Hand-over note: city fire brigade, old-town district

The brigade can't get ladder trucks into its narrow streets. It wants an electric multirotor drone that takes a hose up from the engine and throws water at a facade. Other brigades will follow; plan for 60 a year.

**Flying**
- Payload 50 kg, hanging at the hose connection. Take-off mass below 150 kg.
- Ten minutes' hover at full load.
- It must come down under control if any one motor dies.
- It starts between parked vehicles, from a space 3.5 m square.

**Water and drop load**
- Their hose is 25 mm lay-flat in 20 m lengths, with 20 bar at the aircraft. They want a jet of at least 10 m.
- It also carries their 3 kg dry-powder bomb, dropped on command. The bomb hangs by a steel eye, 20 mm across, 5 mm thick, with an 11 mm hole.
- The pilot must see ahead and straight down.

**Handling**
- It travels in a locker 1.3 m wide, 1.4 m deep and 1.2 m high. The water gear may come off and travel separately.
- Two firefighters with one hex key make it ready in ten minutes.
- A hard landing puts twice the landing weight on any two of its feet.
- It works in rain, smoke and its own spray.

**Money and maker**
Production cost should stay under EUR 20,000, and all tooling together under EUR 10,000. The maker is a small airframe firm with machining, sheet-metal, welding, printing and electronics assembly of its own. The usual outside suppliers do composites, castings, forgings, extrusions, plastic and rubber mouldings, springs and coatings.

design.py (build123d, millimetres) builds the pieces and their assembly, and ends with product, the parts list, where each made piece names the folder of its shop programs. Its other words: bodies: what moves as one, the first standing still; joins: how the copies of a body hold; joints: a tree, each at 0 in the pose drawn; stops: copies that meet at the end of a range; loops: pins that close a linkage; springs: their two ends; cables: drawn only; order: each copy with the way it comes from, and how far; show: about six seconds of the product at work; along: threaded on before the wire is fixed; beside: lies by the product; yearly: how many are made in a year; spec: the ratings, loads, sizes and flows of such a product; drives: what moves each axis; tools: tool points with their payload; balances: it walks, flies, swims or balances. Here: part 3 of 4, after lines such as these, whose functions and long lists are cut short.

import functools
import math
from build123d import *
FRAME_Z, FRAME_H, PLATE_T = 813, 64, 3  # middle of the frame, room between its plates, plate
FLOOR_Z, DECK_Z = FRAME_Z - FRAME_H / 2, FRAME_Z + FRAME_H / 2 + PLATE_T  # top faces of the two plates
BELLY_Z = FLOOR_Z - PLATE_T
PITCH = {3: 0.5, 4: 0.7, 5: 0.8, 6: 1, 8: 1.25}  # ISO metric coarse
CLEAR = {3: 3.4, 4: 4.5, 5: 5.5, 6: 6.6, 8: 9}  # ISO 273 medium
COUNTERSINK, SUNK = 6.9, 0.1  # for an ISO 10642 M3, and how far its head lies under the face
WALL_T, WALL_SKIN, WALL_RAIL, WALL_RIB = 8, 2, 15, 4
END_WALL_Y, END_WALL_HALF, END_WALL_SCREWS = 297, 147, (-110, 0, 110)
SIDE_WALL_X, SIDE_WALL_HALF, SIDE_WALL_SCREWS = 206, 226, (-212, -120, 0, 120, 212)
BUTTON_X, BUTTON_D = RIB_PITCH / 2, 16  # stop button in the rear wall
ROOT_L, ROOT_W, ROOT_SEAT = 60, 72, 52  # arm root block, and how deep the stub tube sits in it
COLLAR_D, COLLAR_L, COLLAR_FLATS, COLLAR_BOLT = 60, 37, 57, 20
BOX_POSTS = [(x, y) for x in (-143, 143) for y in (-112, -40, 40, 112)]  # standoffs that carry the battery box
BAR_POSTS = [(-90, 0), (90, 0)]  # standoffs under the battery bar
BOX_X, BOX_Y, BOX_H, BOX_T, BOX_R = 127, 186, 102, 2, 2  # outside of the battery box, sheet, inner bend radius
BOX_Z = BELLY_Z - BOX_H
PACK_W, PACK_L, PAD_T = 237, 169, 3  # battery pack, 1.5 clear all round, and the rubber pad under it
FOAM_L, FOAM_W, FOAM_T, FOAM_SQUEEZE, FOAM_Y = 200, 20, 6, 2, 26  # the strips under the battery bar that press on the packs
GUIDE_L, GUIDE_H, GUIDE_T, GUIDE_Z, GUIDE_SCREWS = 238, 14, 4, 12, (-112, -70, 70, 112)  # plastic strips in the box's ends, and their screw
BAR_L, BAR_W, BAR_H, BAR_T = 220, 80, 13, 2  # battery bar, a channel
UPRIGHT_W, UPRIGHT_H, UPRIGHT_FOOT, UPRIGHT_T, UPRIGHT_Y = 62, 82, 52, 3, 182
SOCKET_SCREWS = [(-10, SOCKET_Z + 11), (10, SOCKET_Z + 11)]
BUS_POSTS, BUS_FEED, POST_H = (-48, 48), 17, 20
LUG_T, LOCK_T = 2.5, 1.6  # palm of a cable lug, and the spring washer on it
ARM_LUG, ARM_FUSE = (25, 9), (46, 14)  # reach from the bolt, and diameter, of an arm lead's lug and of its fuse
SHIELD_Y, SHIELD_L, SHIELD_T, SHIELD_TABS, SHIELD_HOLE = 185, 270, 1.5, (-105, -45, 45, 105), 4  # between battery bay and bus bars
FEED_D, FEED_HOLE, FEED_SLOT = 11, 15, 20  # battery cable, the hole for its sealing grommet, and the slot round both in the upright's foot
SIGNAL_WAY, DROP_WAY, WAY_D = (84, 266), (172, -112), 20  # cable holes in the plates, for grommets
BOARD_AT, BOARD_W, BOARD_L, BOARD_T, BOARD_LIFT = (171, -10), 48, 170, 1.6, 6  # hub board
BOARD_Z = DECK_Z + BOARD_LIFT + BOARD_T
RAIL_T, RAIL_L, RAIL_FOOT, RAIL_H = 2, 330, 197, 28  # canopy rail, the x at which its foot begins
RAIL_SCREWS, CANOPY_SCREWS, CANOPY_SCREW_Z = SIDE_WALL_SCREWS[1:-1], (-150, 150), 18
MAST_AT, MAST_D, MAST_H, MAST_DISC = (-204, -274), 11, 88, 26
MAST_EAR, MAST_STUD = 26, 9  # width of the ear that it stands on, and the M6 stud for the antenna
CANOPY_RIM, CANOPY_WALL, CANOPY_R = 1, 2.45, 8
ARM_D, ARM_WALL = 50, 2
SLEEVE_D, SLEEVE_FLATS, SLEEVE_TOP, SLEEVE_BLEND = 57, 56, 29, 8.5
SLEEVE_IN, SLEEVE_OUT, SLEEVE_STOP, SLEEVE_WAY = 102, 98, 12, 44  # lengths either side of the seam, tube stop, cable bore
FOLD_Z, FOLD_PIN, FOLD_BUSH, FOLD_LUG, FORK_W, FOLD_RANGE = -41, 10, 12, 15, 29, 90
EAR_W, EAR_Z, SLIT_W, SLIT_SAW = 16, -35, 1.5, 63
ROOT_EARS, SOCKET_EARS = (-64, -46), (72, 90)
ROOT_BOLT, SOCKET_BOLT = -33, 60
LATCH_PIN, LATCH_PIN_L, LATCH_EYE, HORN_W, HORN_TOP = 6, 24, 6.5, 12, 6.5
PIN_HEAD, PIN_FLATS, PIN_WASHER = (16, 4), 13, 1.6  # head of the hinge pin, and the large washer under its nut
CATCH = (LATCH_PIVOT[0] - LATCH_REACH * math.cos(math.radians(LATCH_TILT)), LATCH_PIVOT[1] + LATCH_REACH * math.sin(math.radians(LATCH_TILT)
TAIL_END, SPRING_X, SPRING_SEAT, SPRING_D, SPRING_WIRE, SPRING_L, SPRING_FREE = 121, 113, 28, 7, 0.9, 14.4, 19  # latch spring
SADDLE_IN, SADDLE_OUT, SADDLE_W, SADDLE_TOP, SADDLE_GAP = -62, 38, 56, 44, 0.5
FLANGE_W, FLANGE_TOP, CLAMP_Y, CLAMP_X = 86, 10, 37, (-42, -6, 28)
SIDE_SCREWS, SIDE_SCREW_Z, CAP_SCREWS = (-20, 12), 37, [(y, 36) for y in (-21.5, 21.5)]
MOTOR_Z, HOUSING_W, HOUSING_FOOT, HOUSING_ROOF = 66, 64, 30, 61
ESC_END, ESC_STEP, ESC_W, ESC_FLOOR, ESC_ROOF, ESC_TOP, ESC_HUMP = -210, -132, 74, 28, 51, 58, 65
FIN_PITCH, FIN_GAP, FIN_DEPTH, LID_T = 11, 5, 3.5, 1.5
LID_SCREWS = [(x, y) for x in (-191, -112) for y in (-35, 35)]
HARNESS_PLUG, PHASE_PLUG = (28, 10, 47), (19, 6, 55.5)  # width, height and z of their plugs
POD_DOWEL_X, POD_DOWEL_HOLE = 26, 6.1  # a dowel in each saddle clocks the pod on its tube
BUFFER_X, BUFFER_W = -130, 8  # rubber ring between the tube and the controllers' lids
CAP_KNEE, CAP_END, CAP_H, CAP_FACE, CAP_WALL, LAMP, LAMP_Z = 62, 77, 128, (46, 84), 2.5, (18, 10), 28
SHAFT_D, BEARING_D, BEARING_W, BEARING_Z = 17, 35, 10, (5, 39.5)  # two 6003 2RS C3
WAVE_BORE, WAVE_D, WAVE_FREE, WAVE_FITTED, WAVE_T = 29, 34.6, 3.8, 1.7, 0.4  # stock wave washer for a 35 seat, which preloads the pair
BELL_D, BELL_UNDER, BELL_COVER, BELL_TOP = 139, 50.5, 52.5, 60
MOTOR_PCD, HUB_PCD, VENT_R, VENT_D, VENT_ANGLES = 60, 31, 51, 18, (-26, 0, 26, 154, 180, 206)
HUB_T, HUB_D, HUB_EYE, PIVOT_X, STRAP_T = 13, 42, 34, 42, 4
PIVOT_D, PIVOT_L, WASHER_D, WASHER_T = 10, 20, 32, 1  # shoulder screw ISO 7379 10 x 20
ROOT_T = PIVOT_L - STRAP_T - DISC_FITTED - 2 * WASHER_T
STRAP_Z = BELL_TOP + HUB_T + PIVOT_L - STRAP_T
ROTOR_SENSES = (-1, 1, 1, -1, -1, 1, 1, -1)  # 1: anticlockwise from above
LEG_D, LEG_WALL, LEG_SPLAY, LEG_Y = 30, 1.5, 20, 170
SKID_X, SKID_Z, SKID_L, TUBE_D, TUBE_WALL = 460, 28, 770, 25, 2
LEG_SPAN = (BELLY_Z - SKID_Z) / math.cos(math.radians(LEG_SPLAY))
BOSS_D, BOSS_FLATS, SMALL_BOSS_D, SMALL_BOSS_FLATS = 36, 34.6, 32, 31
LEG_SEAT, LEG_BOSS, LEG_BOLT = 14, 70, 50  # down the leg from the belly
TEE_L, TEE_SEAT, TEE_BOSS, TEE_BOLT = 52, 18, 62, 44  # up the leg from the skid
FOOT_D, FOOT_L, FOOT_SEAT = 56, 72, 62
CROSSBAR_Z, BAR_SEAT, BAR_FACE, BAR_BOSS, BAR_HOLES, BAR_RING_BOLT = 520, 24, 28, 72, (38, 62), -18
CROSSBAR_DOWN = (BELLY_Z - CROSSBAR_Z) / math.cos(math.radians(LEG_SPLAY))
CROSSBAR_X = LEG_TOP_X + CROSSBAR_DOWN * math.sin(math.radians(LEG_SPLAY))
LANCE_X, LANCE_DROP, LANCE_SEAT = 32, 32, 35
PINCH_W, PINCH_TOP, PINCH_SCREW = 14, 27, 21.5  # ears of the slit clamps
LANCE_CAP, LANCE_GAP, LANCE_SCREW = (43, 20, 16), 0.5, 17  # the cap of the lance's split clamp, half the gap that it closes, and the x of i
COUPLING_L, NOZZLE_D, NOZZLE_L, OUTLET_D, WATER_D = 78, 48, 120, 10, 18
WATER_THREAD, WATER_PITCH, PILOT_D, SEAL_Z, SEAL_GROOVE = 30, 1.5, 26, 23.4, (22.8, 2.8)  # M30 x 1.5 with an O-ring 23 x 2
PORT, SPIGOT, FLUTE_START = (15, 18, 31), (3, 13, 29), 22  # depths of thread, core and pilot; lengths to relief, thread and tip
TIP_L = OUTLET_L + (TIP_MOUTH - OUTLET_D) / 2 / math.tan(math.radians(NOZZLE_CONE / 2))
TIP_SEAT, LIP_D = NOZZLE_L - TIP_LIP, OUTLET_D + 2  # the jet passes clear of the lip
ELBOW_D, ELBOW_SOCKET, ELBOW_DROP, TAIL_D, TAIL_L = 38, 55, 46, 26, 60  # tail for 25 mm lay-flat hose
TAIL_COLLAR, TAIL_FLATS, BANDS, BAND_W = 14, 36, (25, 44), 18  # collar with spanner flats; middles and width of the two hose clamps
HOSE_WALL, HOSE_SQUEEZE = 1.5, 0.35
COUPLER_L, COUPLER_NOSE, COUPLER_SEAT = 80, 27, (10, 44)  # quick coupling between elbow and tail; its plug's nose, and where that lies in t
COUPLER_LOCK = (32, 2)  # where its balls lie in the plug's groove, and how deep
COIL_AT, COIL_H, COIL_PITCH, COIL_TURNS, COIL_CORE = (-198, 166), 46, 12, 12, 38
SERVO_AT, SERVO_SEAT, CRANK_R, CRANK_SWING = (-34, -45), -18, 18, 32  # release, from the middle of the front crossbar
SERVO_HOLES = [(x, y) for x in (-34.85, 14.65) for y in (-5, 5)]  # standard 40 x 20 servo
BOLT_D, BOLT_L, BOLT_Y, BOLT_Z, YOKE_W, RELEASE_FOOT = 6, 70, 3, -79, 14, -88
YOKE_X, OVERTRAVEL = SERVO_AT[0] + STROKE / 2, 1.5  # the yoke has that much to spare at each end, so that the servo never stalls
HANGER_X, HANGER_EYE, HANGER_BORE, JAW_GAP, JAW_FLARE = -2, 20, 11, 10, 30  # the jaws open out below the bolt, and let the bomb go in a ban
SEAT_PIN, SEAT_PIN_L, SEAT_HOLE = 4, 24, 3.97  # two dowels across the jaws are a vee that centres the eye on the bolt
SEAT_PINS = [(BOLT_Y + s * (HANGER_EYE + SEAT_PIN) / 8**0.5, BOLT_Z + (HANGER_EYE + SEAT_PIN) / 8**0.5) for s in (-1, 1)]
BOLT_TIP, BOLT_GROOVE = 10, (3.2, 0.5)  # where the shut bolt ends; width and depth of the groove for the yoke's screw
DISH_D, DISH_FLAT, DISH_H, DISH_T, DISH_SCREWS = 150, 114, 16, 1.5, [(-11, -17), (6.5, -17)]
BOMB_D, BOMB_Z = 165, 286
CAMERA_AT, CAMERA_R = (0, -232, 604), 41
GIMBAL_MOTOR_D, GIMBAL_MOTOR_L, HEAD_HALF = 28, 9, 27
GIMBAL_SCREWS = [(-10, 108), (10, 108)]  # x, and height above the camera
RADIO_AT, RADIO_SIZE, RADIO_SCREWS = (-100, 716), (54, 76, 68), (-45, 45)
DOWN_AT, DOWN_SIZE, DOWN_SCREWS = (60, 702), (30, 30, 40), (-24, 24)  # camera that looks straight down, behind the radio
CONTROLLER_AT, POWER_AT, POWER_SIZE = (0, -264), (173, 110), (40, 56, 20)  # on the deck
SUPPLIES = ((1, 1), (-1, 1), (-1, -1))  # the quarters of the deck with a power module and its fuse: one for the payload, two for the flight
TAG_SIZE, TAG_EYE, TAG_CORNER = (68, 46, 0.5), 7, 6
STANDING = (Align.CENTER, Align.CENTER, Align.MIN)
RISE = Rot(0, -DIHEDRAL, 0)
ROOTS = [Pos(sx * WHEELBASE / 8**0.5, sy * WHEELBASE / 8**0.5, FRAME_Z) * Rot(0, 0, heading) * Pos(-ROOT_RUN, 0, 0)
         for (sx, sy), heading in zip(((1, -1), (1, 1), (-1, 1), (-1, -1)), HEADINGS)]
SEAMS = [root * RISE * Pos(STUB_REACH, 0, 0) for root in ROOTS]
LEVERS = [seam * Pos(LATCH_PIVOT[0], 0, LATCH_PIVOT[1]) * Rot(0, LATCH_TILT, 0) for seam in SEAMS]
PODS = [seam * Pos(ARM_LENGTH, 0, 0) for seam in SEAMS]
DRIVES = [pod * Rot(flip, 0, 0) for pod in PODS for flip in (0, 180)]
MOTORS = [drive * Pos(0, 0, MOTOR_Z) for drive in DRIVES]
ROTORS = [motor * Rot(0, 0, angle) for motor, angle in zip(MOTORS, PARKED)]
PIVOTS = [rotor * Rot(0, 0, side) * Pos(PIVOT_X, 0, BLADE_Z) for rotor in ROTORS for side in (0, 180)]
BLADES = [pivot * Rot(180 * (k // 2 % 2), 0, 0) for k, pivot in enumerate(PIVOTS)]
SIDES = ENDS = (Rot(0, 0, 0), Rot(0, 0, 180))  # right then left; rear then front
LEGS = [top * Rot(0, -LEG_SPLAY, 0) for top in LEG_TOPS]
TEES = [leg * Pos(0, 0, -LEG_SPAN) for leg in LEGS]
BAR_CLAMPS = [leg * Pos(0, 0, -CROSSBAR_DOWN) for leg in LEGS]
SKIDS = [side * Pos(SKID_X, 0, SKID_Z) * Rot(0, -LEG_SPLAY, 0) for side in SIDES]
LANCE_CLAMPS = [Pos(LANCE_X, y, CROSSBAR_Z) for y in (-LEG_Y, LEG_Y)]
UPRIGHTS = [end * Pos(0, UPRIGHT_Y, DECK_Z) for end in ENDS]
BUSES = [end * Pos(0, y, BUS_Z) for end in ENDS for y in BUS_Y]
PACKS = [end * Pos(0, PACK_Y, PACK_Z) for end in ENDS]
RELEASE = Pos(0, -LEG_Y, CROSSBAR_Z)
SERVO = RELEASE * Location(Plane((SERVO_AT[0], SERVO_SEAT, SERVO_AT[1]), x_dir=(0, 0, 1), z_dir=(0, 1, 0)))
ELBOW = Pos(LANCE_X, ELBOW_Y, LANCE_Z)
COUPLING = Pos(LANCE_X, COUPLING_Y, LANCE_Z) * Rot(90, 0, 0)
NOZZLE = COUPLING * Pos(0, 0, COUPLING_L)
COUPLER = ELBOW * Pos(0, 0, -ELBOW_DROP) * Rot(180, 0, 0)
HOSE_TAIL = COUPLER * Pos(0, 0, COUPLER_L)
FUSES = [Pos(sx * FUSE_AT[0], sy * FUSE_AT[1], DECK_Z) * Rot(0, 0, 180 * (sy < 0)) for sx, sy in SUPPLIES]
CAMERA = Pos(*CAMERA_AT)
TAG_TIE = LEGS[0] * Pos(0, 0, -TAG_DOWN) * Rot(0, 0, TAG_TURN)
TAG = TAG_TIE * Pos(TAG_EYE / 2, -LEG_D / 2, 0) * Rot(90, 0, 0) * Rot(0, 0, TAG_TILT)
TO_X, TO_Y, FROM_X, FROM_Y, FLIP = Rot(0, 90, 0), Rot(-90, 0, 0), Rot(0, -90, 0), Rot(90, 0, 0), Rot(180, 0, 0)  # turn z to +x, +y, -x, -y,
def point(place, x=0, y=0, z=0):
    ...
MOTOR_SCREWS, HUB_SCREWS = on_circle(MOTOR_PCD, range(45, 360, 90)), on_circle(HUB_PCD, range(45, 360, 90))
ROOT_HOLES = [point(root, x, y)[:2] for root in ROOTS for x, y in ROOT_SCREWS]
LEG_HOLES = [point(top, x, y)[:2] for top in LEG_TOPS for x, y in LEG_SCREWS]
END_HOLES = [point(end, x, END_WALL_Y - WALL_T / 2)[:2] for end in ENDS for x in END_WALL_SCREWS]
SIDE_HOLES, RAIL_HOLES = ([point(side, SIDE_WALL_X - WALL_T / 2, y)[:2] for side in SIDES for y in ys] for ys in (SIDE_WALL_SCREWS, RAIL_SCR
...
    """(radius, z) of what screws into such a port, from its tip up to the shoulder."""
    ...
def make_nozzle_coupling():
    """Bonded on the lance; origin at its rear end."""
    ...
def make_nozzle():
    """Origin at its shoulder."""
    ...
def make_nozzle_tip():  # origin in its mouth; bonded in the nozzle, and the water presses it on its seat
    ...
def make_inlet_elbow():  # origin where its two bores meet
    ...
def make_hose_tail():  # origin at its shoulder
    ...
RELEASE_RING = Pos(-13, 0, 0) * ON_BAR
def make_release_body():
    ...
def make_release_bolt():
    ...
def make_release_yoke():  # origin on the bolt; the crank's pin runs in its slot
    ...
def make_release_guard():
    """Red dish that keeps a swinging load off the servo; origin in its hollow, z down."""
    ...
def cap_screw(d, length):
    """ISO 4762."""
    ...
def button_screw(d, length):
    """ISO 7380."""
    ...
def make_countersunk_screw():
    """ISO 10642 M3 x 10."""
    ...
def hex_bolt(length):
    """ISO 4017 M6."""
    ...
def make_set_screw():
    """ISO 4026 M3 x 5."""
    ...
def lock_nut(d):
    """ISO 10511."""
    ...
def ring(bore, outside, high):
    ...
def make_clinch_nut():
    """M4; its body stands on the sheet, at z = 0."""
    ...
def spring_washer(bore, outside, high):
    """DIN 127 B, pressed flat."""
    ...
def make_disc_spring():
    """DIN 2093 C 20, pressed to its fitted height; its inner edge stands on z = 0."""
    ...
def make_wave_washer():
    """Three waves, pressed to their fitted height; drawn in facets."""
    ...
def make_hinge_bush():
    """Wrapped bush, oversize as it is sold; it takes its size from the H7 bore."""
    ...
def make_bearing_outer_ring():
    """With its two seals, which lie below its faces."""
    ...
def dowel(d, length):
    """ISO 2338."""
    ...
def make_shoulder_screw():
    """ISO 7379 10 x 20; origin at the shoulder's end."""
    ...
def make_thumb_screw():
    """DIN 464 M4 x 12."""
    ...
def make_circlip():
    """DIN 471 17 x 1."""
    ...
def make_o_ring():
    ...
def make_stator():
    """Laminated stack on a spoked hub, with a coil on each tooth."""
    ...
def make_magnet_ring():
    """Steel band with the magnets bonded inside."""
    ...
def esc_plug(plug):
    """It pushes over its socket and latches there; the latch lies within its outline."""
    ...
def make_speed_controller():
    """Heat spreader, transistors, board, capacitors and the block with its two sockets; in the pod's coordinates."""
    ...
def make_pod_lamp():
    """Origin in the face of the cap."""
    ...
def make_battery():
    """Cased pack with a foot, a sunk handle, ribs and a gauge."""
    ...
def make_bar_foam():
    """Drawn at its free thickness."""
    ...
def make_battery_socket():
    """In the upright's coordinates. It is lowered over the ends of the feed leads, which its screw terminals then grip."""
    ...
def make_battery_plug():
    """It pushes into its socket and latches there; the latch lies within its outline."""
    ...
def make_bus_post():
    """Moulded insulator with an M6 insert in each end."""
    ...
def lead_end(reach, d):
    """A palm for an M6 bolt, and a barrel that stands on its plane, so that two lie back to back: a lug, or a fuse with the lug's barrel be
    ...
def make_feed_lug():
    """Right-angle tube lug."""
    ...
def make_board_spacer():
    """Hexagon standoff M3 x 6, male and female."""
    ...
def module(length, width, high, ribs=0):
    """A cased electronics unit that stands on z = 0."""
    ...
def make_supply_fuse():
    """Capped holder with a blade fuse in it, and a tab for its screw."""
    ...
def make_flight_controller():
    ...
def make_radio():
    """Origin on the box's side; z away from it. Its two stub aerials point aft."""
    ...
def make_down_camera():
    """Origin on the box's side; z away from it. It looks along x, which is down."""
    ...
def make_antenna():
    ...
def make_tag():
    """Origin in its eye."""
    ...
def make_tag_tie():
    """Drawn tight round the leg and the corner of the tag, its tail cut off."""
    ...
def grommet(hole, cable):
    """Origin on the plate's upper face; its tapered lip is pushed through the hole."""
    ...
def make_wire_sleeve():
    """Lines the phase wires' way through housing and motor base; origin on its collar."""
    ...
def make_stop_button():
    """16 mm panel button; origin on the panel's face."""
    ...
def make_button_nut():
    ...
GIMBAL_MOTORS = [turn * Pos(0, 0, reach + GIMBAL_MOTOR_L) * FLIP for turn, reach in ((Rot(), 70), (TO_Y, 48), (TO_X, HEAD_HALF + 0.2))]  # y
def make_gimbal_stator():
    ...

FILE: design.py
def make_gimbal_rotor():
    r = GIMBAL_MOTOR_D / 2
    with BuildPart() as rotor:
        turned([(0, 0.5), (2.48, 0.5), (2.48, 7.1), (5, 7.1), (5, 7.5), (r - 2.7, 7.5), (r - 2.7, 2), (r, 2), (r, GIMBAL_MOTOR_L), (0, GIMBAL_MOTOR_L)])
    return rotor.part


def motor_recess(axis):
    drill([GIMBAL_MOTORS[axis] * FLIP], GIMBAL_MOTOR_D + 1, GIMBAL_MOTOR_L)


def make_gimbal_mount():
    back = -BOX_Y - CAMERA_AT[1]
    with BuildPart() as mount:
        block((-16, 16), (back - 3, back), (76, 115))
        block((-9, 9), (24, back - 3), (76, 88))
        with Locations(*[Pos(x, back - 9, 82) * TO_Y for x in (-10, 10)]):  # rubber isolators
            Cylinder(5, 12)
        drill([Pos(0, 0, 100)], 52, 40)
        drill([Pos(x, back, z) * TO_Y for x, z in GIMBAL_SCREWS], CLEAR[4], 3)
    return mount.part


def make_gimbal_base():
    with BuildPart() as base:
        turned([(0, 70.3), (26, 70.3), (26, 88, 5), (0, 88)])
        motor_recess(0)
    return base.part


def make_gimbal_arm():
    with BuildPart() as arm:
        turned([(0, 56), (22, 56), (24, 58), (24, 70), (0, 70)])
        extrude(outline([(10, 57), (50, 57, 10), (50, 0), (60, 0), (60, 67, 20), (10, 67)], Plane.YZ), 11, both=True)
        with Locations(Pos(0, 48.3, 0) * TO_Y):
            Cylinder(17, 11.7, align=STANDING)
        motor_recess(1)
    return arm.part


def make_gimbal_yoke():
    gap = HEAD_HALF + 0.5
    with BuildPart() as yoke:
        extrude(outline(mirrored([(36, 0), (36, 47, 12)]), Plane.XY.offset(-10)), 20)
        extrude(outline(mirrored([(gap, -1), (gap, 42.5, 3)]), Plane.XY.offset(-10)), 20, mode=Mode.SUBTRACT)
        for turn in (TO_X, FROM_X):  # domed cheeks
            turned([(0, gap), (31.5, gap), (21, 39, 24), (0, 40)], turn)
        with Locations(Pos(0, 46, 0) * TO_Y):
            Cylinder(14, 2, align=STANDING)
        motor_recess(2)
    return yoke.part


def make_camera_head():
    with BuildPart() as head:
        Sphere(CAMERA_R + 5, rotation=(0, 90, 0))
        with Locations(TO_X):
            Cylinder(CAMERA_R, 2 * HEAD_HALF, mode=Mode.INTERSECT)
            Cylinder(10, 2 * HEAD_HALF + 0.4)
        block((-30, 30), (-50, -31), (-50, 50), Mode.SUBTRACT)
        block((-30, 30), (-50, 50), (38, 50), Mode.SUBTRACT)
    return head.part


def make_camera_window():
    with BuildPart() as window:
        with BuildSketch(Plane.XZ.offset(31)):
            RectangleRounded(46, 44, 10)
        extrude(amount=3)
        turned([(0, 2), (10, 2), (13, 3), (13, 4), (0, 4)], Pos(0, -31, 0) * FROM_Y, Mode.SUBTRACT)
    return window.part


def make_camera_vent():
    with BuildPart() as vent:
        with BuildSketch(Plane.XY.offset(38)):
            Ellipse(17, 13)
        extrude(amount=1.2)
    return vent.part


def make_servo_case():
    """Standard servo; the ears' underside on z = 0, the output on z."""
    with BuildPart() as case:
        with Locations((-10.1, 0, -8.35)):
            Box(40.4, 20, 36.7)
        fillet(case.edges().filter_by(Axis.Z), 1)
        with BuildSketch():
            with Locations((-10.1, 0)):
                RectangleRounded(54.5, 20, 1.6)
            with Locations(*SERVO_HOLES):
                Circle(2.2, mode=Mode.SUBTRACT)
        extrude(amount=2.5)
        with Locations((0, 0, 10)):
            Cylinder(6.5, 1.6, align=STANDING)
        drill([Pos(0, 0, 11.6)], 6, 2)
    return case.part


def make_servo_arm():
    """Splined output with its metal arm and crank pin, which lies on -x."""
    with BuildPart() as arm:
        with Locations((0, 0, 9.6)):
            Cylinder(2.95, 4, align=STANDING)
        with BuildSketch(Plane.XY.offset(13)):
            Circle(6)
            with Locations((-CRANK_R / 2, 0)):
                SlotCenterToCenter(CRANK_R, 7)
        extrude(amount=3.5)
        with Locations((-CRANK_R, 0, 16)):
            Cylinder(2, 9, align=STANDING)
    return arm.part


# The bomb's pieces have their origin in the middle of its ball.
BOMB_EYE = CROSSBAR_Z + BOLT_Z - BOMB_Z - (HANGER_BORE - BOLT_D) / 2


def make_bomb_shell():
    r = BOMB_D / 2
    with BuildPart() as shell:
        Sphere(r)
        turned([(0, 60), (54, 60), (12, r + 10), (0, r + 10)])
        block((-r, r), (-r, r), (-r, -52), Mode.SUBTRACT)
        block((-r, r), (-r, 4 - r), (-r, r), Mode.SUBTRACT)
    return shell.part


def make_bomb_base():
    with BuildPart() as base:
        turned([(0, -52), (74, -52), (74, -60), (40, -82), (0, -82)])
    return base.part


def make_bomb_fuze():
    with BuildPart() as fuze:
        turned([(0, 0), (25, 0), (22, 8), (9, 12), (9, 20), (6, 23), (0, 23)], Pos(0, 4 - BOMB_D / 2, 0) * FROM_Y)
    return fuze.part


def make_bomb_hanger():
    with BuildPart() as hanger:
        with BuildSketch(Plane.YZ):
            with Locations((0, BOMB_D / 2 + 10)):
                Rectangle(10, BOMB_EYE - BOMB_D / 2 - 10, align=(Align.CENTER, Align.MIN))
            with Locations((0, BOMB_EYE)):
                Circle(HANGER_EYE / 2)
                Circle(HANGER_BORE / 2, mode=Mode.SUBTRACT)
        extrude(amount=2.5, both=True)
    return hanger.part


COIL_R = COIL_CORE + COIL_PITCH * COIL_TURNS


def make_hose_coil():
    """Lay-flat hose, rolled double: a spiral of half turns about two centres."""
    band = COIL_PITCH - 2
    with BuildPart() as coil:
        with BuildSketch():
            with BuildLine():
                for grow in (0, band):
                    for k in range(2 * COIL_TURNS):
                        CenterArc((-COIL_PITCH / 2 * (k % 2), 0), COIL_CORE + grow + k * COIL_PITCH / 2, 180 * (k % 2) + 180, 180)
                Line((-COIL_CORE, 0), (-COIL_CORE - band, 0))
                Line((-COIL_R, 0), (-COIL_R - band, 0))
            make_face()
        extrude(amount=COIL_H)
    return coil.part


def make_hose_coupling():
    """Lugged coupling bound into the coil's outer end; origin on that end."""
    with BuildPart() as coupling:
        turned([(0, 0), (13, 0), (13, 18), (19, 20), (19, 28), (15, 30), (15, 40), (21, 42), (21, 54), (10, 54), (10, 10), (0, 10)])
    return coupling.part


def coupler_seat():
    """(radius, z) where plug and socket meet, from the floor to the mouth; the locking balls are drawn as one ring."""
    (floor, mouth), (z, deep), r = COUPLER_SEAT, COUPLER_LOCK, COUPLER_NOSE / 2
    return [(WATER_D / 2, floor), (r, floor), (r, z - deep), (r - deep, z - deep), (r - deep, z + deep), (r, z + deep), (r, mouth)]


def make_coupler_socket():
    """Ball-lock socket with its sliding sleeve; origin at its shoulder."""
    floor, mouth = COUPLER_SEAT
    with BuildPart() as socket:
        turned([*water_spigot(), (19, 0), (19, floor + 2), (22, floor + 2), (22, floor + 8), (20.5, floor + 10), (20.5, mouth - 10), (22, mouth - 8), (22, mouth - 1), (21, mouth), *coupler_seat()[::-1]])
    return socket.part


def make_coupler_plug():
    """Stays on the hose, and swivels in the socket; in the socket's coordinates."""
    collar = COUPLER_SEAT[1] + 1
    with BuildPart() as plug:
        turned([*coupler_seat()[:-1], (COUPLER_NOSE / 2, collar), (17, collar), (19, collar + 2), (19, COUPLER_L), (WATER_D / 2, COUPLER_L)])
        turned(water_port(), Pos(0, 0, COUPLER_L), Mode.SUBTRACT)
    return plug.part


def make_hose_end():
    """The hose's upper end, over the tail."""
    return ring(TAIL_D, TAIL_D + 2 * HOSE_WALL, 60)


def make_hose_clamp():
    """A band that a bolt draws shut through two trunnions, drawn as far into the hose as it squeezes it."""
    bore = TAIL_D + 2 * (HOSE_WALL - HOSE_SQUEEZE)
    x = bore / 2 + 3.9
    with BuildPart() as clamp:
        add(ring(bore, bore + 1.6, BAND_W))
        with Locations((x - 1.2, -9), (x - 1.2, 9)):
            Cylinder(4.8, BAND_W, align=STANDING)
        add(Pos(x, 13, BAND_W / 2) * TO_Y * hex_bolt(35))
    return clamp.part


# ================================================================ where every copy stands
def at(places, *spots):
    return [place * spot for place in places for spot in spots]


def from_above(holes, z):
    return [Pos(x, y, z) for x, y in holes]


def from_below(holes, z):
    return [Pos(x, y, z) * FLIP for x, y in holes]


def across(spot, grip):
    """Places of a bolt's head and of its nut, either side of a spot along its y."""
    return spot * FROM_Y * Pos(0, 0, grip / 2), spot * TO_Y * Pos(0, 0, grip / 2)


CROSSBARS = [Pos(0, y, CROSSBAR_Z) for y in (-LEG_Y, LEG_Y)]
WIDE_BOLTS = [across(root * RISE * Pos(COLLAR_BOLT, 0, 0), COLLAR_FLATS) for root in ROOTS]
ARM_BOLTS = [across(seam * Pos(x, 0, 0), SLEEVE_FLATS) for x in (ROOT_BOLT, SOCKET_BOLT) for seam in SEAMS]
GEAR_BOLTS = [across(Pos(*point(leg, z=-down)) * Rot(0, 0, 180 * (leg.position.Y > 0)), BOSS_FLATS) for down in (LEG_BOLT, CROSSBAR_DOWN - BAR_RING_BOLT, LEG_SPAN - TEE_BOLT) for leg in LEGS]
GEAR_BOLTS += [across(tee * Rot(0, 0, 90), BOSS_D) for tee in TEES]
BAR_BOLTS = [across(bar * Pos(s * (CROSSBAR_X - x), 0, 0) * Rot(-90, 0, 0), SMALL_BOSS_FLATS) for bar in CROSSBARS for s in (-1, 1) for x in BAR_HOLES]
PINCH_HEAD = Pos(PINCH_W / 2, PINCH_SCREW, 0) * TO_X
COIL = Pos(*COIL_AT) * Rot(0, 0, 58)
LEAD_ENDS = [Pos(x, 0, LUG_T) * Rot(0, 0, 180 * (x < 0)) * turn for turn in (FLIP, Rot()) for x in BUS_POSTS]  # on a bus bar, back to back
BOMB = Pos(HANGER_X, BOLT_Y - LEG_Y, BOMB_Z)
YOKE = RELEASE * Pos(YOKE_X, BOLT_Y, BOLT_Z)
BUTTON = Pos(BUTTON_X, END_WALL_Y - WALL_T + WALL_SKIN, FRAME_Z) * TO_Y
RADIO = Pos(BOX_X, *RADIO_AT) * TO_X
DOWN_CAMERA = Pos(BOX_X, *DOWN_AT) * TO_X
BOX_SIDE_SCREWS = [RADIO * Pos(0, y, 0) for y in RADIO_SCREWS] + [DOWN_CAMERA * Pos(0, y, 0) for y in DOWN_SCREWS]
CCW = [k for k in range(len(BLADES)) if ROTOR_SENSES[k // 2] > 0]
CW = [k for k in range(len(BLADES)) if ROTOR_SENSES[k // 2] < 0]

PLACES = {
    "Bottom plate": [Pos(0, 0, BELLY_Z)],
    "Top plate": [Pos(0, 0, DECK_Z - PLATE_T)],
    "Front wall": [ENDS[1] * Pos(0, END_WALL_Y, FRAME_Z)],
    "Rear wall": [Pos(0, END_WALL_Y, FRAME_Z)],
    "Side wall": at(SIDES, Pos(SIDE_WALL_X, 0, FRAME_Z) * Rot(0, 0, -90)),
    "Arm root": ROOTS,
    "Grommet": from_above([DROP_WAY], FLOOR_Z) + from_above([DROP_WAY, *[(SIGNAL_WAY[0], s * SIGNAL_WAY[1]) for s in (-1, 1)]], DECK_Z),
    "Feed grommet": from_above(FEED_HOLES, DECK_Z),
    "Deck nut": from_below(UPRIGHT_HOLES, DECK_Z - PLATE_T),
    "Standoff": from_above(BOX_POSTS + BAR_POSTS, FRAME_Z),
    "Root screw": from_below(ROOT_HOLES, BELLY_Z) + from_above(ROOT_HOLES, DECK_Z),
    "Belly screw": from_below(END_HOLES + SIDE_HOLES + BAR_POSTS, BELLY_Z),
    "Deck screw": from_above(END_HOLES + BOX_POSTS + [hole for hole in SIDE_HOLES if hole not in RAIL_HOLES], DECK_Z),
    "Rail screw": from_above(RAIL_HOLES, DECK_Z + RAIL_T),
    "Battery box": [Pos(0, 0, BOX_Z)],
    "Box nut": [Pos(x, BOX_T - BOX_Y, CAMERA_AT[2] + z) * TO_Y for x, z in GIMBAL_SCREWS] + at(BOX_SIDE_SCREWS, Pos(0, 0, -BOX_T) * FLIP),
    "Box screw": from_below(BOX_POSTS, BELLY_Z - BOX_T),
    "Pack guide": at(ENDS, Pos(0, BOX_Y - BOX_T, BOX_Z + GUIDE_Z) * FROM_Y),
    "Guide screw": at(ENDS, *[Pos(x, BOX_Y, BOX_Z + GUIDE_Z) * TO_Y for x in GUIDE_SCREWS]),
    "Battery pad": at(PACKS, Pos(0, 0, -PAD_T)),
    "Battery": PACKS,
    "Battery bar": [Pos(0, 0, DECK_Z)],
    "Bar foam": at(ENDS, Pos(0, FOAM_Y, DECK_Z)),
    "Thumb washer": from_above(BAR_POSTS, DECK_Z + BAR_T),
    "Thumb screw": from_above(BAR_POSTS, DECK_Z + BAR_T + 0.9),
    "Socket upright": UPRIGHTS,
    "Upright screw": from_above(UPRIGHT_HOLES, DECK_Z + UPRIGHT_T),
    "Battery socket": UPRIGHTS,
    "Socket screw": at(UPRIGHTS, *[Pos(x, SUNK, z) * FROM_Y for x, z in SOCKET_SCREWS]),
    "Battery plug": UPRIGHTS,
    "Bus post": from_above(POST_HOLES, FLOOR_Z),
    "Post screw": from_below(POST_HOLES, BELLY_Z),
    "Bus bar": BUSES,
    "Arm fuse": at(BUSES[::2], *LEAD_ENDS),
    "Arm lug": at(BUSES[1::2], *LEAD_ENDS),
    "Feed lug": at(BUSES, Pos(BUS_FEED, 0, 0)),
    "Terminal washer": at(BUSES, *[Pos(x, 0, 2 * LUG_T) for x in BUS_POSTS], Pos(BUS_FEED, 0, LUG_T)),
    "Terminal bolt": at(BUSES, *[Pos(x, 0, 2 * LUG_T + LOCK_T) for x in BUS_POSTS]),
    "Feed bolt": at(BUSES, Pos(BUS_FEED, 0, LUG_T + LOCK_T)),
    "Bus shield": at(ENDS, Pos(0, SHIELD_Y - SHIELD_T / 2, FRAME_Z) * TO_Y),
    "Board spacer": from_above(SPACER_HOLES, DECK_Z),
    "Hub board": [Pos(*BOARD_AT, DECK_Z + BOARD_LIFT)],
    "Board screw": from_above(SPACER_HOLES, BOARD_Z),
    "Flight controller": [Pos(*CONTROLLER_AT, DECK_Z)],
    "Power module": [Pos(*POWER_AT, DECK_Z)],
    "Flight supply": [Pos(sx * POWER_AT[0], sy * POWER_AT[1], DECK_Z) for sx, sy in SUPPLIES[1:]],
    "Supply fuse": FUSES,
    "Fuse screw": from_above(FUSE_HOLES, DECK_Z + 3),
    "Radio": [RADIO],
    "Down camera": [DOWN_CAMERA],
    "Radio screw": at(BOX_SIDE_SCREWS, Pos(0, 0, 3)),  # they hold the down camera too
    "Stop button": [BUTTON],
    "Button nut": [BUTTON * Pos(0, 0, -WALL_SKIN) * FLIP],
    "Antenna mast": [Pos(*MAST_AT, DECK_Z)],
    "Mast screw": from_below([MAST_AT], DECK_Z - PLATE_T),
    "Satellite antenna": [Pos(*MAST_AT, DECK_Z + MAST_H)],
    "Canopy rail": at(SIDES, Pos(0, 0, DECK_Z)),

    "Rail nut": at(SIDES, *[Pos(0, 0, DECK_Z) * CANOPY_SIDE * Pos(-CANOPY_WALL - RAIL_T, y, CANOPY_SCREW_Z) * FROM_X for y in CANOPY_SCREWS]),
    "Canopy": [Pos(0, 0, DECK_Z)],
    "Canopy screw": at(SIDES, *[Pos(0, 0, DECK_Z) * CANOPY_SIDE * Pos(0, y, CANOPY_SCREW_Z) * TO_X for y in CANOPY_SCREWS]),
    "Tag": [TAG],
    "Tag tie": [TAG_TIE * Pos(0, -TAG_SIZE[2] / 2, 0)],
    "Stub tube": at(ROOTS, RISE * Pos(-ROOT_SEAT, 0, 0) * TO_X),
    "Collar bolt": [head for head, _ in WIDE_BOLTS],
    "Collar nut": [nut for _, nut in WIDE_BOLTS],
    "Hinge root": SEAMS,
    "Hinge socket": SEAMS,
    "Hinge bush": at(SEAMS, Pos(0, -FOLD_LUG / 2, FOLD_Z) * TO_Y),
    "Hinge pin": at(SEAMS, across(Pos(0, 0, FOLD_Z), FORK_W)[0]),
    "Hinge washer": at(SEAMS, across(Pos(0, 0, FOLD_Z), FORK_W + 0.4)[1]),
    "Hinge nut": at(SEAMS, across(Pos(0, 0, FOLD_Z), FORK_W + 0.4)[1] * Pos(0, 0, PIN_WASHER)),
    "Pinch screw": [seam * Pos(x, EAR_W / 2, EAR_Z) * TO_Y for ears in (ROOT_EARS, SOCKET_EARS) for seam in SEAMS for x in ears],
    "Sleeve bolt": [head for head, _ in ARM_BOLTS],
    "Sleeve nut": [nut for _, nut in ARM_BOLTS],
    "Catch pin": at(SEAMS, Pos(CATCH[0], -LATCH_PIN_L / 2, CATCH[1]) * TO_Y),
    "Lever pin": at(LEVERS, Pos(0, -LATCH_PIN_L / 2, 0) * TO_Y),
    "Latch lever": LEVERS,
    "Latch spring": at(SEAMS, Pos(SPRING_X, 0, SPRING_SEAT)),
    "Arm tube": at(SEAMS, Pos(SLEEVE_STOP, 0, 0) * TO_X),
    "Tube buffer": at(PODS, Pos(BUFFER_X - BUFFER_W / 2, 0, 0) * TO_X),
    "Pod saddle": DRIVES,
    "Pod dowel": at(DRIVES, Pos(POD_DOWEL_X, 0, SADDLE_TOP - LATCH_PIN_L)),
    "Saddle screw": at(DRIVES, *[Pos(x, CLAMP_Y, FLANGE_TOP) for x in CLAMP_X]),
    "Drive housing": DRIVES,
    "Housing screw": at(DRIVES, *[spot for x in SIDE_SCREWS for spot in across(Pos(x, 0, SIDE_SCREW_Z), HOUSING_W)]),
    "Speed controller": DRIVES,
    "Harness plug": DRIVES,
    "Phase plug": DRIVES,
    "Controller lid": at(DRIVES, Pos(0, 0, ESC_FLOOR - LID_T)),
    "Lid screw": at(DRIVES, *from_below(LID_SCREWS, ESC_FLOOR - LID_T)),
    "Pod cap": PODS,
    "Cap screw": at(DRIVES, *[Pos(SADDLE_OUT + 4, y, z) * TO_X for y, z in CAP_SCREWS]),
    "Pod lamp": at(PODS, Location(Plane.YZ) * Pos(0, LAMP_Z, CAP_END)),
    "Motor base": MOTORS,
    "Motor screw": at(DRIVES, *from_below(MOTOR_SCREWS, HOUSING_ROOF)),
    "Wire sleeve": at(DRIVES, Pos(-VENT_R, 0, HOUSING_ROOF)),
    "Stator": MOTORS,
    "Bearing outer ring": at(MOTORS, *[Pos(0, 0, z) for z in BEARING_Z]),
    "Bearing inner ring": at(MOTORS, *[Pos(0, 0, z) for z in BEARING_Z]),
    "Bearing spacer": at(ROTORS, Pos(0, 0, BEARING_Z[0] + BEARING_W)),
    "Wave washer": at(MOTORS, Pos(0, 0, BEARING_Z[1] - WAVE_FITTED)),
    "Motor shaft": ROTORS,
    "Shaft shim": at(ROTORS, Pos(0, 0, BELL_UNDER - 1)),
    "Shaft circlip": at(ROTORS, Pos(0, 0, BEARING_Z[0] - 1)),
    "Motor bell": ROTORS,
    "Balance screw": at(ROTORS, *from_above(BALANCE_SCREWS, BELL_COVER)),
    "Magnet ring": ROTORS,
    "Propeller hub": at(ROTORS, Pos(0, 0, BELL_TOP)),
    "Propeller strap": at(ROTORS, Pos(0, 0, STRAP_Z)),
    "Hub screw": at(ROTORS, *from_above(HUB_SCREWS, STRAP_Z + STRAP_T)),
    "Blade pivot": at(PIVOTS, Pos(0, 0, -ROOT_T / 2 - WASHER_T)),
    "Blade washer": at(PIVOTS, Pos(0, 0, -ROOT_T / 2 - WASHER_T), Pos(0, 0, ROOT_T / 2)),
    "Blade spring": at(PIVOTS, Pos(0, 0, ROOT_T / 2 + WASHER_T)),
    "Blade CCW": [BLADES[k] for k in CCW],
    "Blade CW": [BLADES[k] for k in CW],
    "Leg socket": LEGS,
    "Leg screw": from_above(LEG_HOLES, FLOOR_Z),
    "Leg": at(TEES, Pos(0, 0, TEE_SEAT)),
    "Crossbar clamp": BAR_CLAMPS,
    "Crossbar": at(CROSSBARS, Pos(BAR_SEAT - CROSSBAR_X, 0, 0) * TO_X),
    "Crossbar bolt": [head for head, _ in BAR_BOLTS],
    "Crossbar nut": [nut for _, nut in BAR_BOLTS],
    "Skid tee": TEES,
    "Skid": at(SKIDS, Pos(0, -SKID_L / 2, 0) * TO_Y),
    "Skid foot": at(SKIDS, *[turn * Pos(0, 0, SKID_L / 2 - FOOT_SEAT) for turn in (FROM_Y, TO_Y)]),
    "Gear bolt": [head for head, _ in GEAR_BOLTS],
    "Gear nut": [nut for _, nut in GEAR_BOLTS],
    "Lance clamp": LANCE_CLAMPS,
    "Clamp screw": at([*[clamp * ON_BAR for clamp in LANCE_CLAMPS], RELEASE * RELEASE_RING], PINCH_HEAD),
    "Lance cap": at(LANCE_CLAMPS, Pos(0, 0, -LANCE_DROP)),
    "Lance screw": at(LANCE_CLAMPS, *from_below([(s * LANCE_SCREW, 0) for s in (-1, 1)], -LANCE_DROP - LANCE_CAP[2])),
    "Lance": [COUPLING * Pos(0, 0, LANCE_SEAT) * FLIP],
    "Nozzle coupling": [COUPLING],
    "Nozzle": [NOZZLE],
    "Nozzle tip": [NOZZLE * Pos(0, 0, TIP_SEAT - TIP_L)],
    "Inlet elbow": [ELBOW],
    "Lance spar": [ELBOW * Pos(0, ELBOW_SOCKET - LANCE_SEAT, 0) * TO_Y],
    "Coupler socket": [COUPLER],
    "Coupler plug": [COUPLER],
    "Hose tail": [HOSE_TAIL],
    "O-ring": at((NOZZLE, COUPLER, HOSE_TAIL), Pos(0, 0, -SEAL_Z)),
    "Hose end": [HOSE_TAIL * Pos(0, 0, TAIL_COLLAR)],
    "Hose clamp": [HOSE_TAIL * Pos(0, 0, z - BAND_W / 2) * side for z, side in zip(BANDS, SIDES)],
    "Hose coil": [COIL],
    "Hose coupling": [COIL * Pos(-COIL_R - 18, 0, 21) * FROM_Y],
    "Release body": [RELEASE],
    "Seat pin": [RELEASE * Pos(BOLT_TIP, y, z) * FROM_X for y, z in SEAT_PINS],
    "Release servo": [SERVO],
    "Servo screw": [SERVO * Pos(x, y, 2.5) for x, y in SERVO_HOLES],
    "Servo arm": [SERVO * Rot(0, 0, -CRANK_SWING)],
    "Release yoke": [YOKE],
    "Release bolt": [RELEASE * Pos(BOLT_TIP - BOLT_L, BOLT_Y, BOLT_Z) * TO_X],
    "Yoke screw": [YOKE * Pos(0, BOLT_D / 2 - BOLT_GROOVE[1] + 5, 0) * TO_Y],
    "Release guard": [RELEASE * Pos(0, BOLT_Y, RELEASE_FOOT - DISH_T) * FLIP],
    "Guard screw": at([RELEASE], *from_below(DISH_SCREWS, RELEASE_FOOT - DISH_T)),
    **{piece: [BOMB] for piece in ("Bomb shell", "Bomb base", "Bomb fuze", "Bomb hanger")},
    **{piece: [CAMERA] for piece in ("Gimbal mount", "Gimbal base", "Gimbal arm", "Gimbal yoke", "Camera head", "Camera window", "Camera vent")},
    **{piece: [CAMERA * spot] for piece, spot in zip(("Yaw stator", "Roll stator", "Pitch stator"), GIMBAL_MOTORS)},
    **{piece: [CAMERA * spot] for piece, spot in zip(("Yaw rotor", "Roll rotor", "Pitch rotor"), GIMBAL_MOTORS)},
    "Gimbal screw": [Pos(x, -BOX_Y - 3, CAMERA_AT[2] + z) * FROM_Y for x, z in GIMBAL_SCREWS],
}


def copies(piece, shape):
    return [place * shape for place in PLACES[piece]]


if __name__ == "__main__":
    assembly = Compound(children=[
        *copies("Bottom plate", make_bottom_plate()),  # Bottom plate
        *copies("Top plate", make_top_plate()),  # Top plate
        *copies("Front wall", make_front_wall()),  # Front wall
        *copies("Rear wall", make_rear_wall()),  # Rear wall
        *copies("Side wall", make_side_wall()),  # Side wall
        *copies("Arm root", make_arm_root()),  # Arm root
        *copies("Grommet", grommet(WAY_D, WAY_D - 4)),  # Grommet
        *copies("Feed grommet", grommet(FEED_HOLE, FEED_D)),  # Feed grommet
        *copies("Deck nut", make_clinch_nut()),  # Deck nut
        *copies("Standoff", make_standoff()),  # Standoff
        *copies("Root screw", button_screw(5, 14)),  # Root screw
        *copies("Belly screw", button_screw(4, 12)),  # Belly screw
        *copies("Deck screw", button_screw(4, 12)),  # Deck screw
        *copies("Rail screw", button_screw(4, 12)),  # Rail screw
        *copies("Battery box", make_battery_box()),  # Battery box
        *copies("Box nut", make_clinch_nut()),  # Box nut
        *copies("Box screw", button_screw(4, 12)),  # Box screw
        *copies("Pack guide", make_pack_guide()),  # Pack guide
        *copies("Guide screw", button_screw(3, 6)),  # Guide screw
        *copies("Battery pad", make_battery_pad()),  # Battery pad
        *copies("Battery", make_battery()),  # Battery
        *copies("Battery bar", make_battery_bar()),  # Battery bar
        *copies("Bar foam", make_bar_foam()),  # Bar foam
        *copies("Thumb washer", spring_washer(4.1, 7.6, 0.9)),  # Thumb washer
        *copies("Thumb screw", make_thumb_screw()),  # Thumb screw
        *copies("Socket upright", make_socket_upright()),  # Socket upright
        *copies("Upright screw", button_screw(4, 8)),  # Upright screw
        *copies("Battery socket", make_battery_socket()),  # Battery socket
        *copies("Socket screw", make_countersunk_screw()),  # Socket screw
        *copies("Battery plug", make_battery_plug()),  # Battery plug
        *copies("Bus post", make_bus_post()),  # Bus post
        *copies("Post screw", button_screw(6, 10)),  # Post screw
        *copies("Bus bar", make_bus_bar()),  # Bus bar
        *copies("Arm lug", lead_end(*ARM_LUG)),  # Arm lug
        *copies("Arm fuse", lead_end(*ARM_FUSE)),  # Arm fuse
        *copies("Feed lug", make_feed_lug()),  # Feed lug
        *copies("Terminal washer", spring_washer(6.1, 11.8, LOCK_T)),  # Terminal washer
        *copies("Terminal bolt", hex_bolt(20)),  # Terminal bolt
        *copies("Feed bolt", hex_bolt(10)),  # Feed bolt
        *copies("Bus shield", make_bus_shield()),  # Bus shield
        *copies("Board spacer", make_board_spacer()),  # Board spacer
        *copies("Hub board", make_hub_board()),  # Hub board
        *copies("Board screw", button_screw(3, 6)),  # Board screw
        *copies("Flight controller", make_flight_controller()),  # Flight controller
        *copies("Power module", module(*POWER_SIZE, 6)),  # Power module
        *copies("Flight supply", module(*POWER_SIZE, 6)),  # Flight supply
        *copies("Supply fuse", make_supply_fuse()),  # Supply fuse
        *copies("Fuse screw", button_screw(3, 6)),  # Fuse screw
        *copies("Down camera", make_down_camera()),  # Down camera
        *copies("Radio", make_radio()),  # Radio
        *copies("Radio screw", button_screw(4, 8)),  # Radio screw
        *copies("Stop button", make_stop_button()),  # Stop button
        *copies("Button nut", make_button_nut()),  # Button nut
        *copies("Antenna mast", make_antenna_mast()),  # Antenna mast
        *copies("Mast screw", button_screw(4, 12)),  # Mast screw
        *copies("Satellite antenna", make_antenna()),  # Satellite antenna
        *copies("Canopy rail", make_canopy_rail()),  # Canopy rail
        *copies("Rail nut", make_clinch_nut()),  # Rail nut
        *copies("Canopy", make_canopy()),  # Canopy
        *copies("Canopy screw", button_screw(4, 8)),  # Canopy screw
        *copies("Tag", make_tag()),  # Tag
        *copies("Tag tie", make_tag_tie()),  # Tag tie
        *copies("Stub tube", make_stub_tube()),  # Stub tube
        *copies("Collar bolt", cap_screw(5, 65)),  # Collar bolt
        *copies("Collar nut", lock_nut(5)),  # Collar nut
        *copies("Hinge root", make_hinge_root()),  # Hinge root
        *copies("Hinge socket", make_hinge_socket()),  # Hinge socket
        *copies("Hinge bush", make_hinge_bush()),  # Hinge bush
        *copies("Hinge pin", make_hinge_pin()),  # Hinge pin
        *copies("Hinge washer", ring(6.4, 18, PIN_WASHER)),  # Hinge washer
        *copies("Hinge nut", lock_nut(6)),  # Hinge nut
        *copies("Pinch screw", cap_screw(4, 16)),  # Pinch screw
        *copies("Sleeve bolt", cap_screw(5, 65)),  # Sleeve bolt
        *copies("Sleeve nut", lock_nut(5)),  # Sleeve nut
        *copies("Catch pin", dowel(LATCH_PIN, LATCH_PIN_L)),  # Catch pin
        *copies("Lever pin", dowel(LATCH_PIN, LATCH_PIN_L)),  # Lever pin
        *copies("Latch lever", make_latch_lever()),  # Latch lever
        *copies("Latch spring", make_latch_spring()),  # Latch spring
        *copies("Arm tube", make_arm_tube()),  # Arm tube
        *copies("Tube buffer", ring(ARM_D, 2 * (ESC_FLOOR - LID_T), BUFFER_W)),  # Tube buffer
        *copies("Pod saddle", make_pod_saddle()),  # Pod saddle
        *copies("Pod dowel", dowel(LATCH_PIN, LATCH_PIN_L)),  # Pod dowel
        *copies("Saddle screw", cap_screw(5, 20)),  # Saddle screw
        *copies("Drive housing", make_drive_housing()),  # Drive housing
        *copies("Housing screw", button_screw(5, 14)),  # Housing screw
        *copies("Speed controller", make_speed_controller()),  # Speed controller
        *copies("Harness plug", esc_plug(HARNESS_PLUG)),  # Harness plug
        *copies("Phase plug", esc_plug(PHASE_PLUG)),  # Phase plug
        *copies("Controller lid", make_controller_lid()),  # Controller lid
        *copies("Lid screw", button_screw(3, 8)),  # Lid screw
        *copies("Pod cap", make_pod_cap()),  # Pod cap
        *copies("Cap screw", cap_screw(4, 12)),  # Cap screw
        *copies("Pod lamp", make_pod_lamp()),  # Pod lamp
        *copies("Motor base", make_motor_base()),  # Motor base
        *copies("Motor screw", cap_screw(6, 16)),  # Motor screw
        *copies("Wire sleeve", make_wire_sleeve()),  # Wire sleeve
        *copies("Stator", make_stator()),  # Stator
        *copies("Bearing outer ring", make_bearing_outer_ring()),  # Bearing outer ring
        *copies("Bearing inner ring", ring(SHAFT_D, 22.8, BEARING_W)),  # Bearing inner ring
        *copies("Bearing spacer", make_bearing_spacer()),  # Bearing spacer
        *copies("Wave washer", make_wave_washer()),  # Wave washer
        *copies("Motor shaft", make_motor_shaft()),  # Motor shaft
        *copies("Shaft shim", ring(SHAFT_D, 24, 1)),  # Shaft shim
        *copies("Shaft circlip", make_circlip()),  # Shaft circlip
        *copies("Motor bell", make_motor_bell()),  # Motor bell
        *copies("Balance screw", button_screw(3, 6)),  # Balance screw
        *copies("Magnet ring", make_magnet_ring()),  # Magnet ring
        *copies("Propeller hub", make_propeller_hub()),  # Propeller hub
        *copies("Propeller strap", make_propeller_strap()),  # Propeller strap
        *copies("Hub screw", cap_screw(5, 40)),  # Hub screw
        *copies("Blade pivot", make_shoulder_screw()),  # Blade pivot
        *copies("Blade washer", ring(PIVOT_D + 0.2, WASHER_D, WASHER_T)),  # Blade washer
        *copies("Blade spring", make_disc_spring()),  # Blade spring
        *copies("Blade CCW", make_blade_ccw()),  # Blade CCW
        *copies("Blade CW", make_blade_cw()),  # Blade CW
        *copies("Leg socket", make_leg_socket()),  # Leg socket
        *copies("Leg screw", button_screw(5, 12)),  # Leg screw
        *copies("Leg", make_leg()),  # Leg
        *copies("Crossbar clamp", make_crossbar_clamp()),  # Crossbar clamp
        *copies("Crossbar", make_crossbar()),  # Crossbar
        *copies("Crossbar bolt", button_screw(4, 40)),  # Crossbar bolt
        *copies("Crossbar nut", lock_nut(4)),  # Crossbar nut
        *copies("Skid tee", make_skid_tee()),  # Skid tee
        *copies("Skid", make_skid()),  # Skid
        *copies("Skid foot", make_skid_foot()),  # Skid foot
        *copies("Gear bolt", button_screw(5, 45)),  # Gear bolt
        *copies("Gear nut", lock_nut(5)),  # Gear nut
        *copies("Lance clamp", make_lance_clamp()),  # Lance clamp
        *copies("Clamp screw", cap_screw(4, 14)),  # Clamp screw
        *copies("Lance cap", make_lance_cap()),  # Lance cap
        *copies("Lance screw", cap_screw(4, 25)),  # Lance screw
        *copies("Lance", make_lance()),  # Lance
        *copies("Nozzle coupling", make_nozzle_coupling()),  # Nozzle coupling
        *copies("Nozzle", make_nozzle()),  # Nozzle
        *copies("Nozzle tip", make_nozzle_tip()),  # Nozzle tip
        *copies("Inlet elbow", make_inlet_elbow()),  # Inlet elbow
        *copies("Lance spar", make_lance_spar()),  # Lance spar
        *copies("Coupler socket", make_coupler_socket()),  # Coupler socket
        *copies("Coupler plug", make_coupler_plug()),  # Coupler plug
        *copies("Hose tail", make_hose_tail()),  # Hose tail
        *copies("O-ring", make_o_ring()),  # O-ring
        *copies("Hose end", make_hose_end()),  # Hose end
        *copies("Hose clamp", make_hose_clamp()),  # Hose clamp
        *copies("Hose coil", make_hose_coil()),  # Hose coil
        *copies("Hose coupling", make_hose_coupling()),  # Hose coupling
        *copies("Release body", make_release_body()),  # Release body
        *copies("Seat pin", dowel(SEAT_PIN, SEAT_PIN_L)),  # Seat pin
        *copies("Release servo", make_servo_case()),  # Release servo
        *copies("Servo screw", button_screw(3, 8)),  # Servo screw
        *copies("Servo arm", make_servo_arm()),  # Servo arm
        *copies("Release yoke", make_release_yoke()),  # Release yoke
        *copies("Release bolt", make_release_bolt()),  # Release bolt
        *copies("Yoke screw", make_set_screw()),  # Yoke screw
        *copies("Release guard", make_release_guard()),  # Release guard
        *copies("Guard screw", button_screw(3, 8)),  # Guard screw
        *copies("Bomb shell", make_bomb_shell()),  # Bomb shell
        *copies("Bomb base", make_bomb_base()),  # Bomb base
        *copies("Bomb fuze", make_bomb_fuze()),  # Bomb fuze
        *copies("Bomb hanger", make_bomb_hanger()),  # Bomb hanger
        *copies("Gimbal mount", make_gimbal_mount()),  # Gimbal mount
        *copies("Gimbal base", make_gimbal_base()),  # Gimbal base
        *copies("Gimbal arm", make_gimbal_arm()),  # Gimbal arm
        *copies("Gimbal yoke", make_gimbal_yoke()),  # Gimbal yoke
        *copies("Camera head", make_camera_head()),  # Camera head
        *copies("Camera window", make_camera_window()),  # Camera window
        *copies("Camera vent", make_camera_vent()),  # Camera vent
        *copies("Yaw stator", make_gimbal_stator()),  # Yaw stator
        *copies("Roll stator", make_gimbal_stator()),  # Roll stator
        *copies("Pitch stator", make_gimbal_stator()),  # Pitch stator
        *copies("Yaw rotor", make_gimbal_rotor()),  # Yaw rotor
        *copies("Roll rotor", make_gimbal_rotor()),  # Roll rotor
        *copies("Pitch rotor", make_gimbal_rotor()),  # Pitch rotor
        *copies("Gimbal screw", button_screw(4, 8)),  # Gimbal screw
    ])


# ================================================================ the product
def names(piece, k=0, of=1):
    """The copies of a piece that belong to the k-th of so many owners."""
    count = len(PLACES[piece]) // of
    return [f"{piece}-{k * count + n + 1}" for n in range(count)]


def share(pieces, k, of):
    return [name for piece in pieces for name in names(piece, k, of)]


def place_of(name):
    piece, _, number = name.rpartition("-")
    return PLACES[piece][int(number) - 1]


def blade_name(k):
    return f"Blade CCW-{CCW.index(k) + 1}" if k in CCW else f"Blade CW-{CW.index(k) + 1}"


def made(piece, material, finish, **more):
    return {piece: {"folder": piece.lower().replace(" ", "_"), "material": material, "finish": finish, **more}}


def bought(piece, name, material, finish, grams, **more):
    return {piece: {"bought": name, "material": material, "finish": finish, "grams": grams, **more}}


def thread(male, d, start, end, pitch=None):
    return {"male": male, "d": d, "pitch": pitch or PITCH[d], "from": start, "to": end}


ALLOY, STRONG, SHEET, BLACK = "aluminium 6061-T6", "aluminium 7075-T6", "aluminium 5052-H32", "#17181b anodised"
MOTOR = "frameless outrunner motor 12225, 42 KV, 66.6 V, 26 N m peak"
GIMBAL = "three-axis gimbal camera, 12 V 6 W, Ethernet, a brushless motor and a magnetic encoder on each axis"
GIMBAL_AXES = ("Yaw", "Roll", "Pitch")
SERVO_UNIT = "digital servo, 40 x 20, metal gears, 2 N m, with 18 mm metal arm and pin"
BOMB_UNIT = "dry-powder fire extinguishing bomb, 3 kg"
HOSE = "lay-flat fire hose 25 mm x 20 m, 40 bar working, with coupling"  # 20 bar at the tail takes 30 at the pump
COUPLER_UNIT = "swivelling ball-lock quick coupling DN 20, 40 bar, M30 x 1.5 male and female, sealed"
PROPELLER = "54 x 20 inch folding propeller blade, carbon-filled nylon, steel bush 10 mm, matched and balanced, 2,600 rpm"
STOP = "latching push button for a 16 mm hole, 3 A, with nut"
# Each screw that has neither a lock nut nor a spring washer is set with medium thread locker, and so are the blade pivots and the antenna's stud
FASTENERS = {
    "Mast screw": "ISO7380 M4x12", "Root screw": "ISO7380 M5x14", "Belly screw": "ISO7380 M4x12", "Deck screw": "ISO7380 M4x12", "Rail screw": "ISO7380 M4x12",
    "Box screw": "ISO7380 M4x12", "Upright screw": "ISO7380 M4x8", "Socket screw": "ISO10642 M3x10", "Post screw": "ISO7380 M6x10", "Fuse screw": "ISO7380 M3x6",
    "Board screw": "ISO7380 M3x6", "Radio screw": "ISO7380 M4x8", "Canopy screw": "ISO7380 M4x8", "Collar bolt": "ISO4762 M5x65", "Collar nut": "ISO7040 M5",
    "Hinge nut": "ISO7040 M6", "Pinch screw": "ISO4762 M4x16", "Sleeve bolt": "ISO4762 M5x65", "Sleeve nut": "ISO7040 M5", "Saddle screw": "ISO4762 M5x20",
    "Housing screw": "ISO7380 M5x14", "Lid screw": "ISO7380 M3x8", "Cap screw": "ISO4762 M4x12", "Motor screw": "ISO4762 M6x16", "Hub screw": "ISO4762 M5x40",
    "Leg screw": "ISO7380 M5x12", "Crossbar bolt": "ISO7380 M4x40", "Crossbar nut": "ISO10511 M4", "Gear bolt": "ISO7380 M5x45", "Gear nut": "ISO7040 M5",
    "Clamp screw": "ISO4762 M4x14", "Servo screw": "ISO7380 M3x8", "Guard screw": "ISO7380 M3x8", "Gimbal screw": "ISO7380 M4x8",
    "Catch pin": "ISO2338 6x24", "Lever pin": "ISO2338 6x24", "Yoke screw": "ISO4026 M3x5", "Terminal bolt": "ISO4017 M6x20", "Feed bolt": "ISO4017 M6x10",
    "Pod dowel": "ISO2338 6x24", "Seat pin": "ISO2338 4x24", "Guide screw": "ISO7380 M3x6", "Balance screw": "ISO7380 M3x6", "Lance screw": "ISO4762 M4x25",
}
BLACKENED = ("Gear bolt", "Gear nut", "Crossbar bolt", "Crossbar nut", "Clamp screw", "Saddle screw", "Hub screw", "Gimbal screw", "Radio screw", "Canopy screw", "Balance screw", "Lance screw")

PIECES = {
    **{k: v for piece in ("Front wall", "Rear wall", "Side wall", "Arm root", "Pod saddle", "Drive housing", "Motor base", "Motor bell", "Leg socket", "Crossbar clamp", "Crossbar", "Skid tee",
                          "Lance clamp", "Lance cap", "Lance", "Lance spar", "Release body", "Release yoke")
       for k, v in made(piece, ALLOY, BLACK).items()},
    **{k: v for piece in ("Bottom plate", "Top plate", "Stub tube", "Arm tube", "Leg", "Skid", "Hinge root", "Hinge socket", "Latch lever", "Propeller hub", "Propeller strap")
       for k, v in made(piece, STRONG, BLACK).items()},
    **{k: v for piece in ("Battery box", "Battery bar", "Socket upright", "Canopy rail", "Controller lid") for k, v in made(piece, SHEET, BLACK).items()},
    **made("Antenna mast", ALLOY, BLACK, threads=[thread(True, 6, (0, 0, MAST_H + 1.6), (0, 0, MAST_H + MAST_STUD))]),
    **made("Standoff", ALLOY, "#b01818 anodised"),
    **made("Nozzle coupling", ALLOY, "#2a2d32 anodised", threads=[thread(False, WATER_THREAD, (0, 0, COUPLING_L), (0, 0, COUPLING_L - PORT[0]), WATER_PITCH)]),
    **made("Nozzle", ALLOY, "#2a2d32 anodised", threads=[thread(True, WATER_THREAD, (0, 0, -SPIGOT[0]), (0, 0, -SPIGOT[1]), WATER_PITCH)]),
    **made("Nozzle tip", ALLOY, "#2a2d32 anodised"),
    **made("Inlet elbow", ALLOY, BLACK, threads=[thread(False, WATER_THREAD, (0, 0, -ELBOW_DROP), (0, 0, PORT[0] - ELBOW_DROP), WATER_PITCH)]),
    **made("Hose tail", ALLOY, "aluminium", threads=[thread(True, WATER_THREAD, (0, 0, -SPIGOT[0]), (0, 0, -SPIGOT[1]), WATER_PITCH)]),
    **made("Release guard", SHEET, "#d8202a paint"),
    **made("Canopy", "ABS", "#d8141e paint"),
    **made("Pod cap", "PA12", "#17181b plastic"),
    **made("Pack guide", "acetal (POM)", "black plastic"),
    **made("Bearing spacer", ALLOY, "aluminium"),
    **made("Skid foot", "rubber EPDM", "black rubber"),
    **made("Battery pad", "rubber EPDM", "black rubber"),
    **made("Bus bar", "copper", "#d8601c paint"),
    **made("Hub board", "FR4", "green plastic"),
    **made("Motor shaft", "alloy steel 42CrMo4", "blackened steel"),
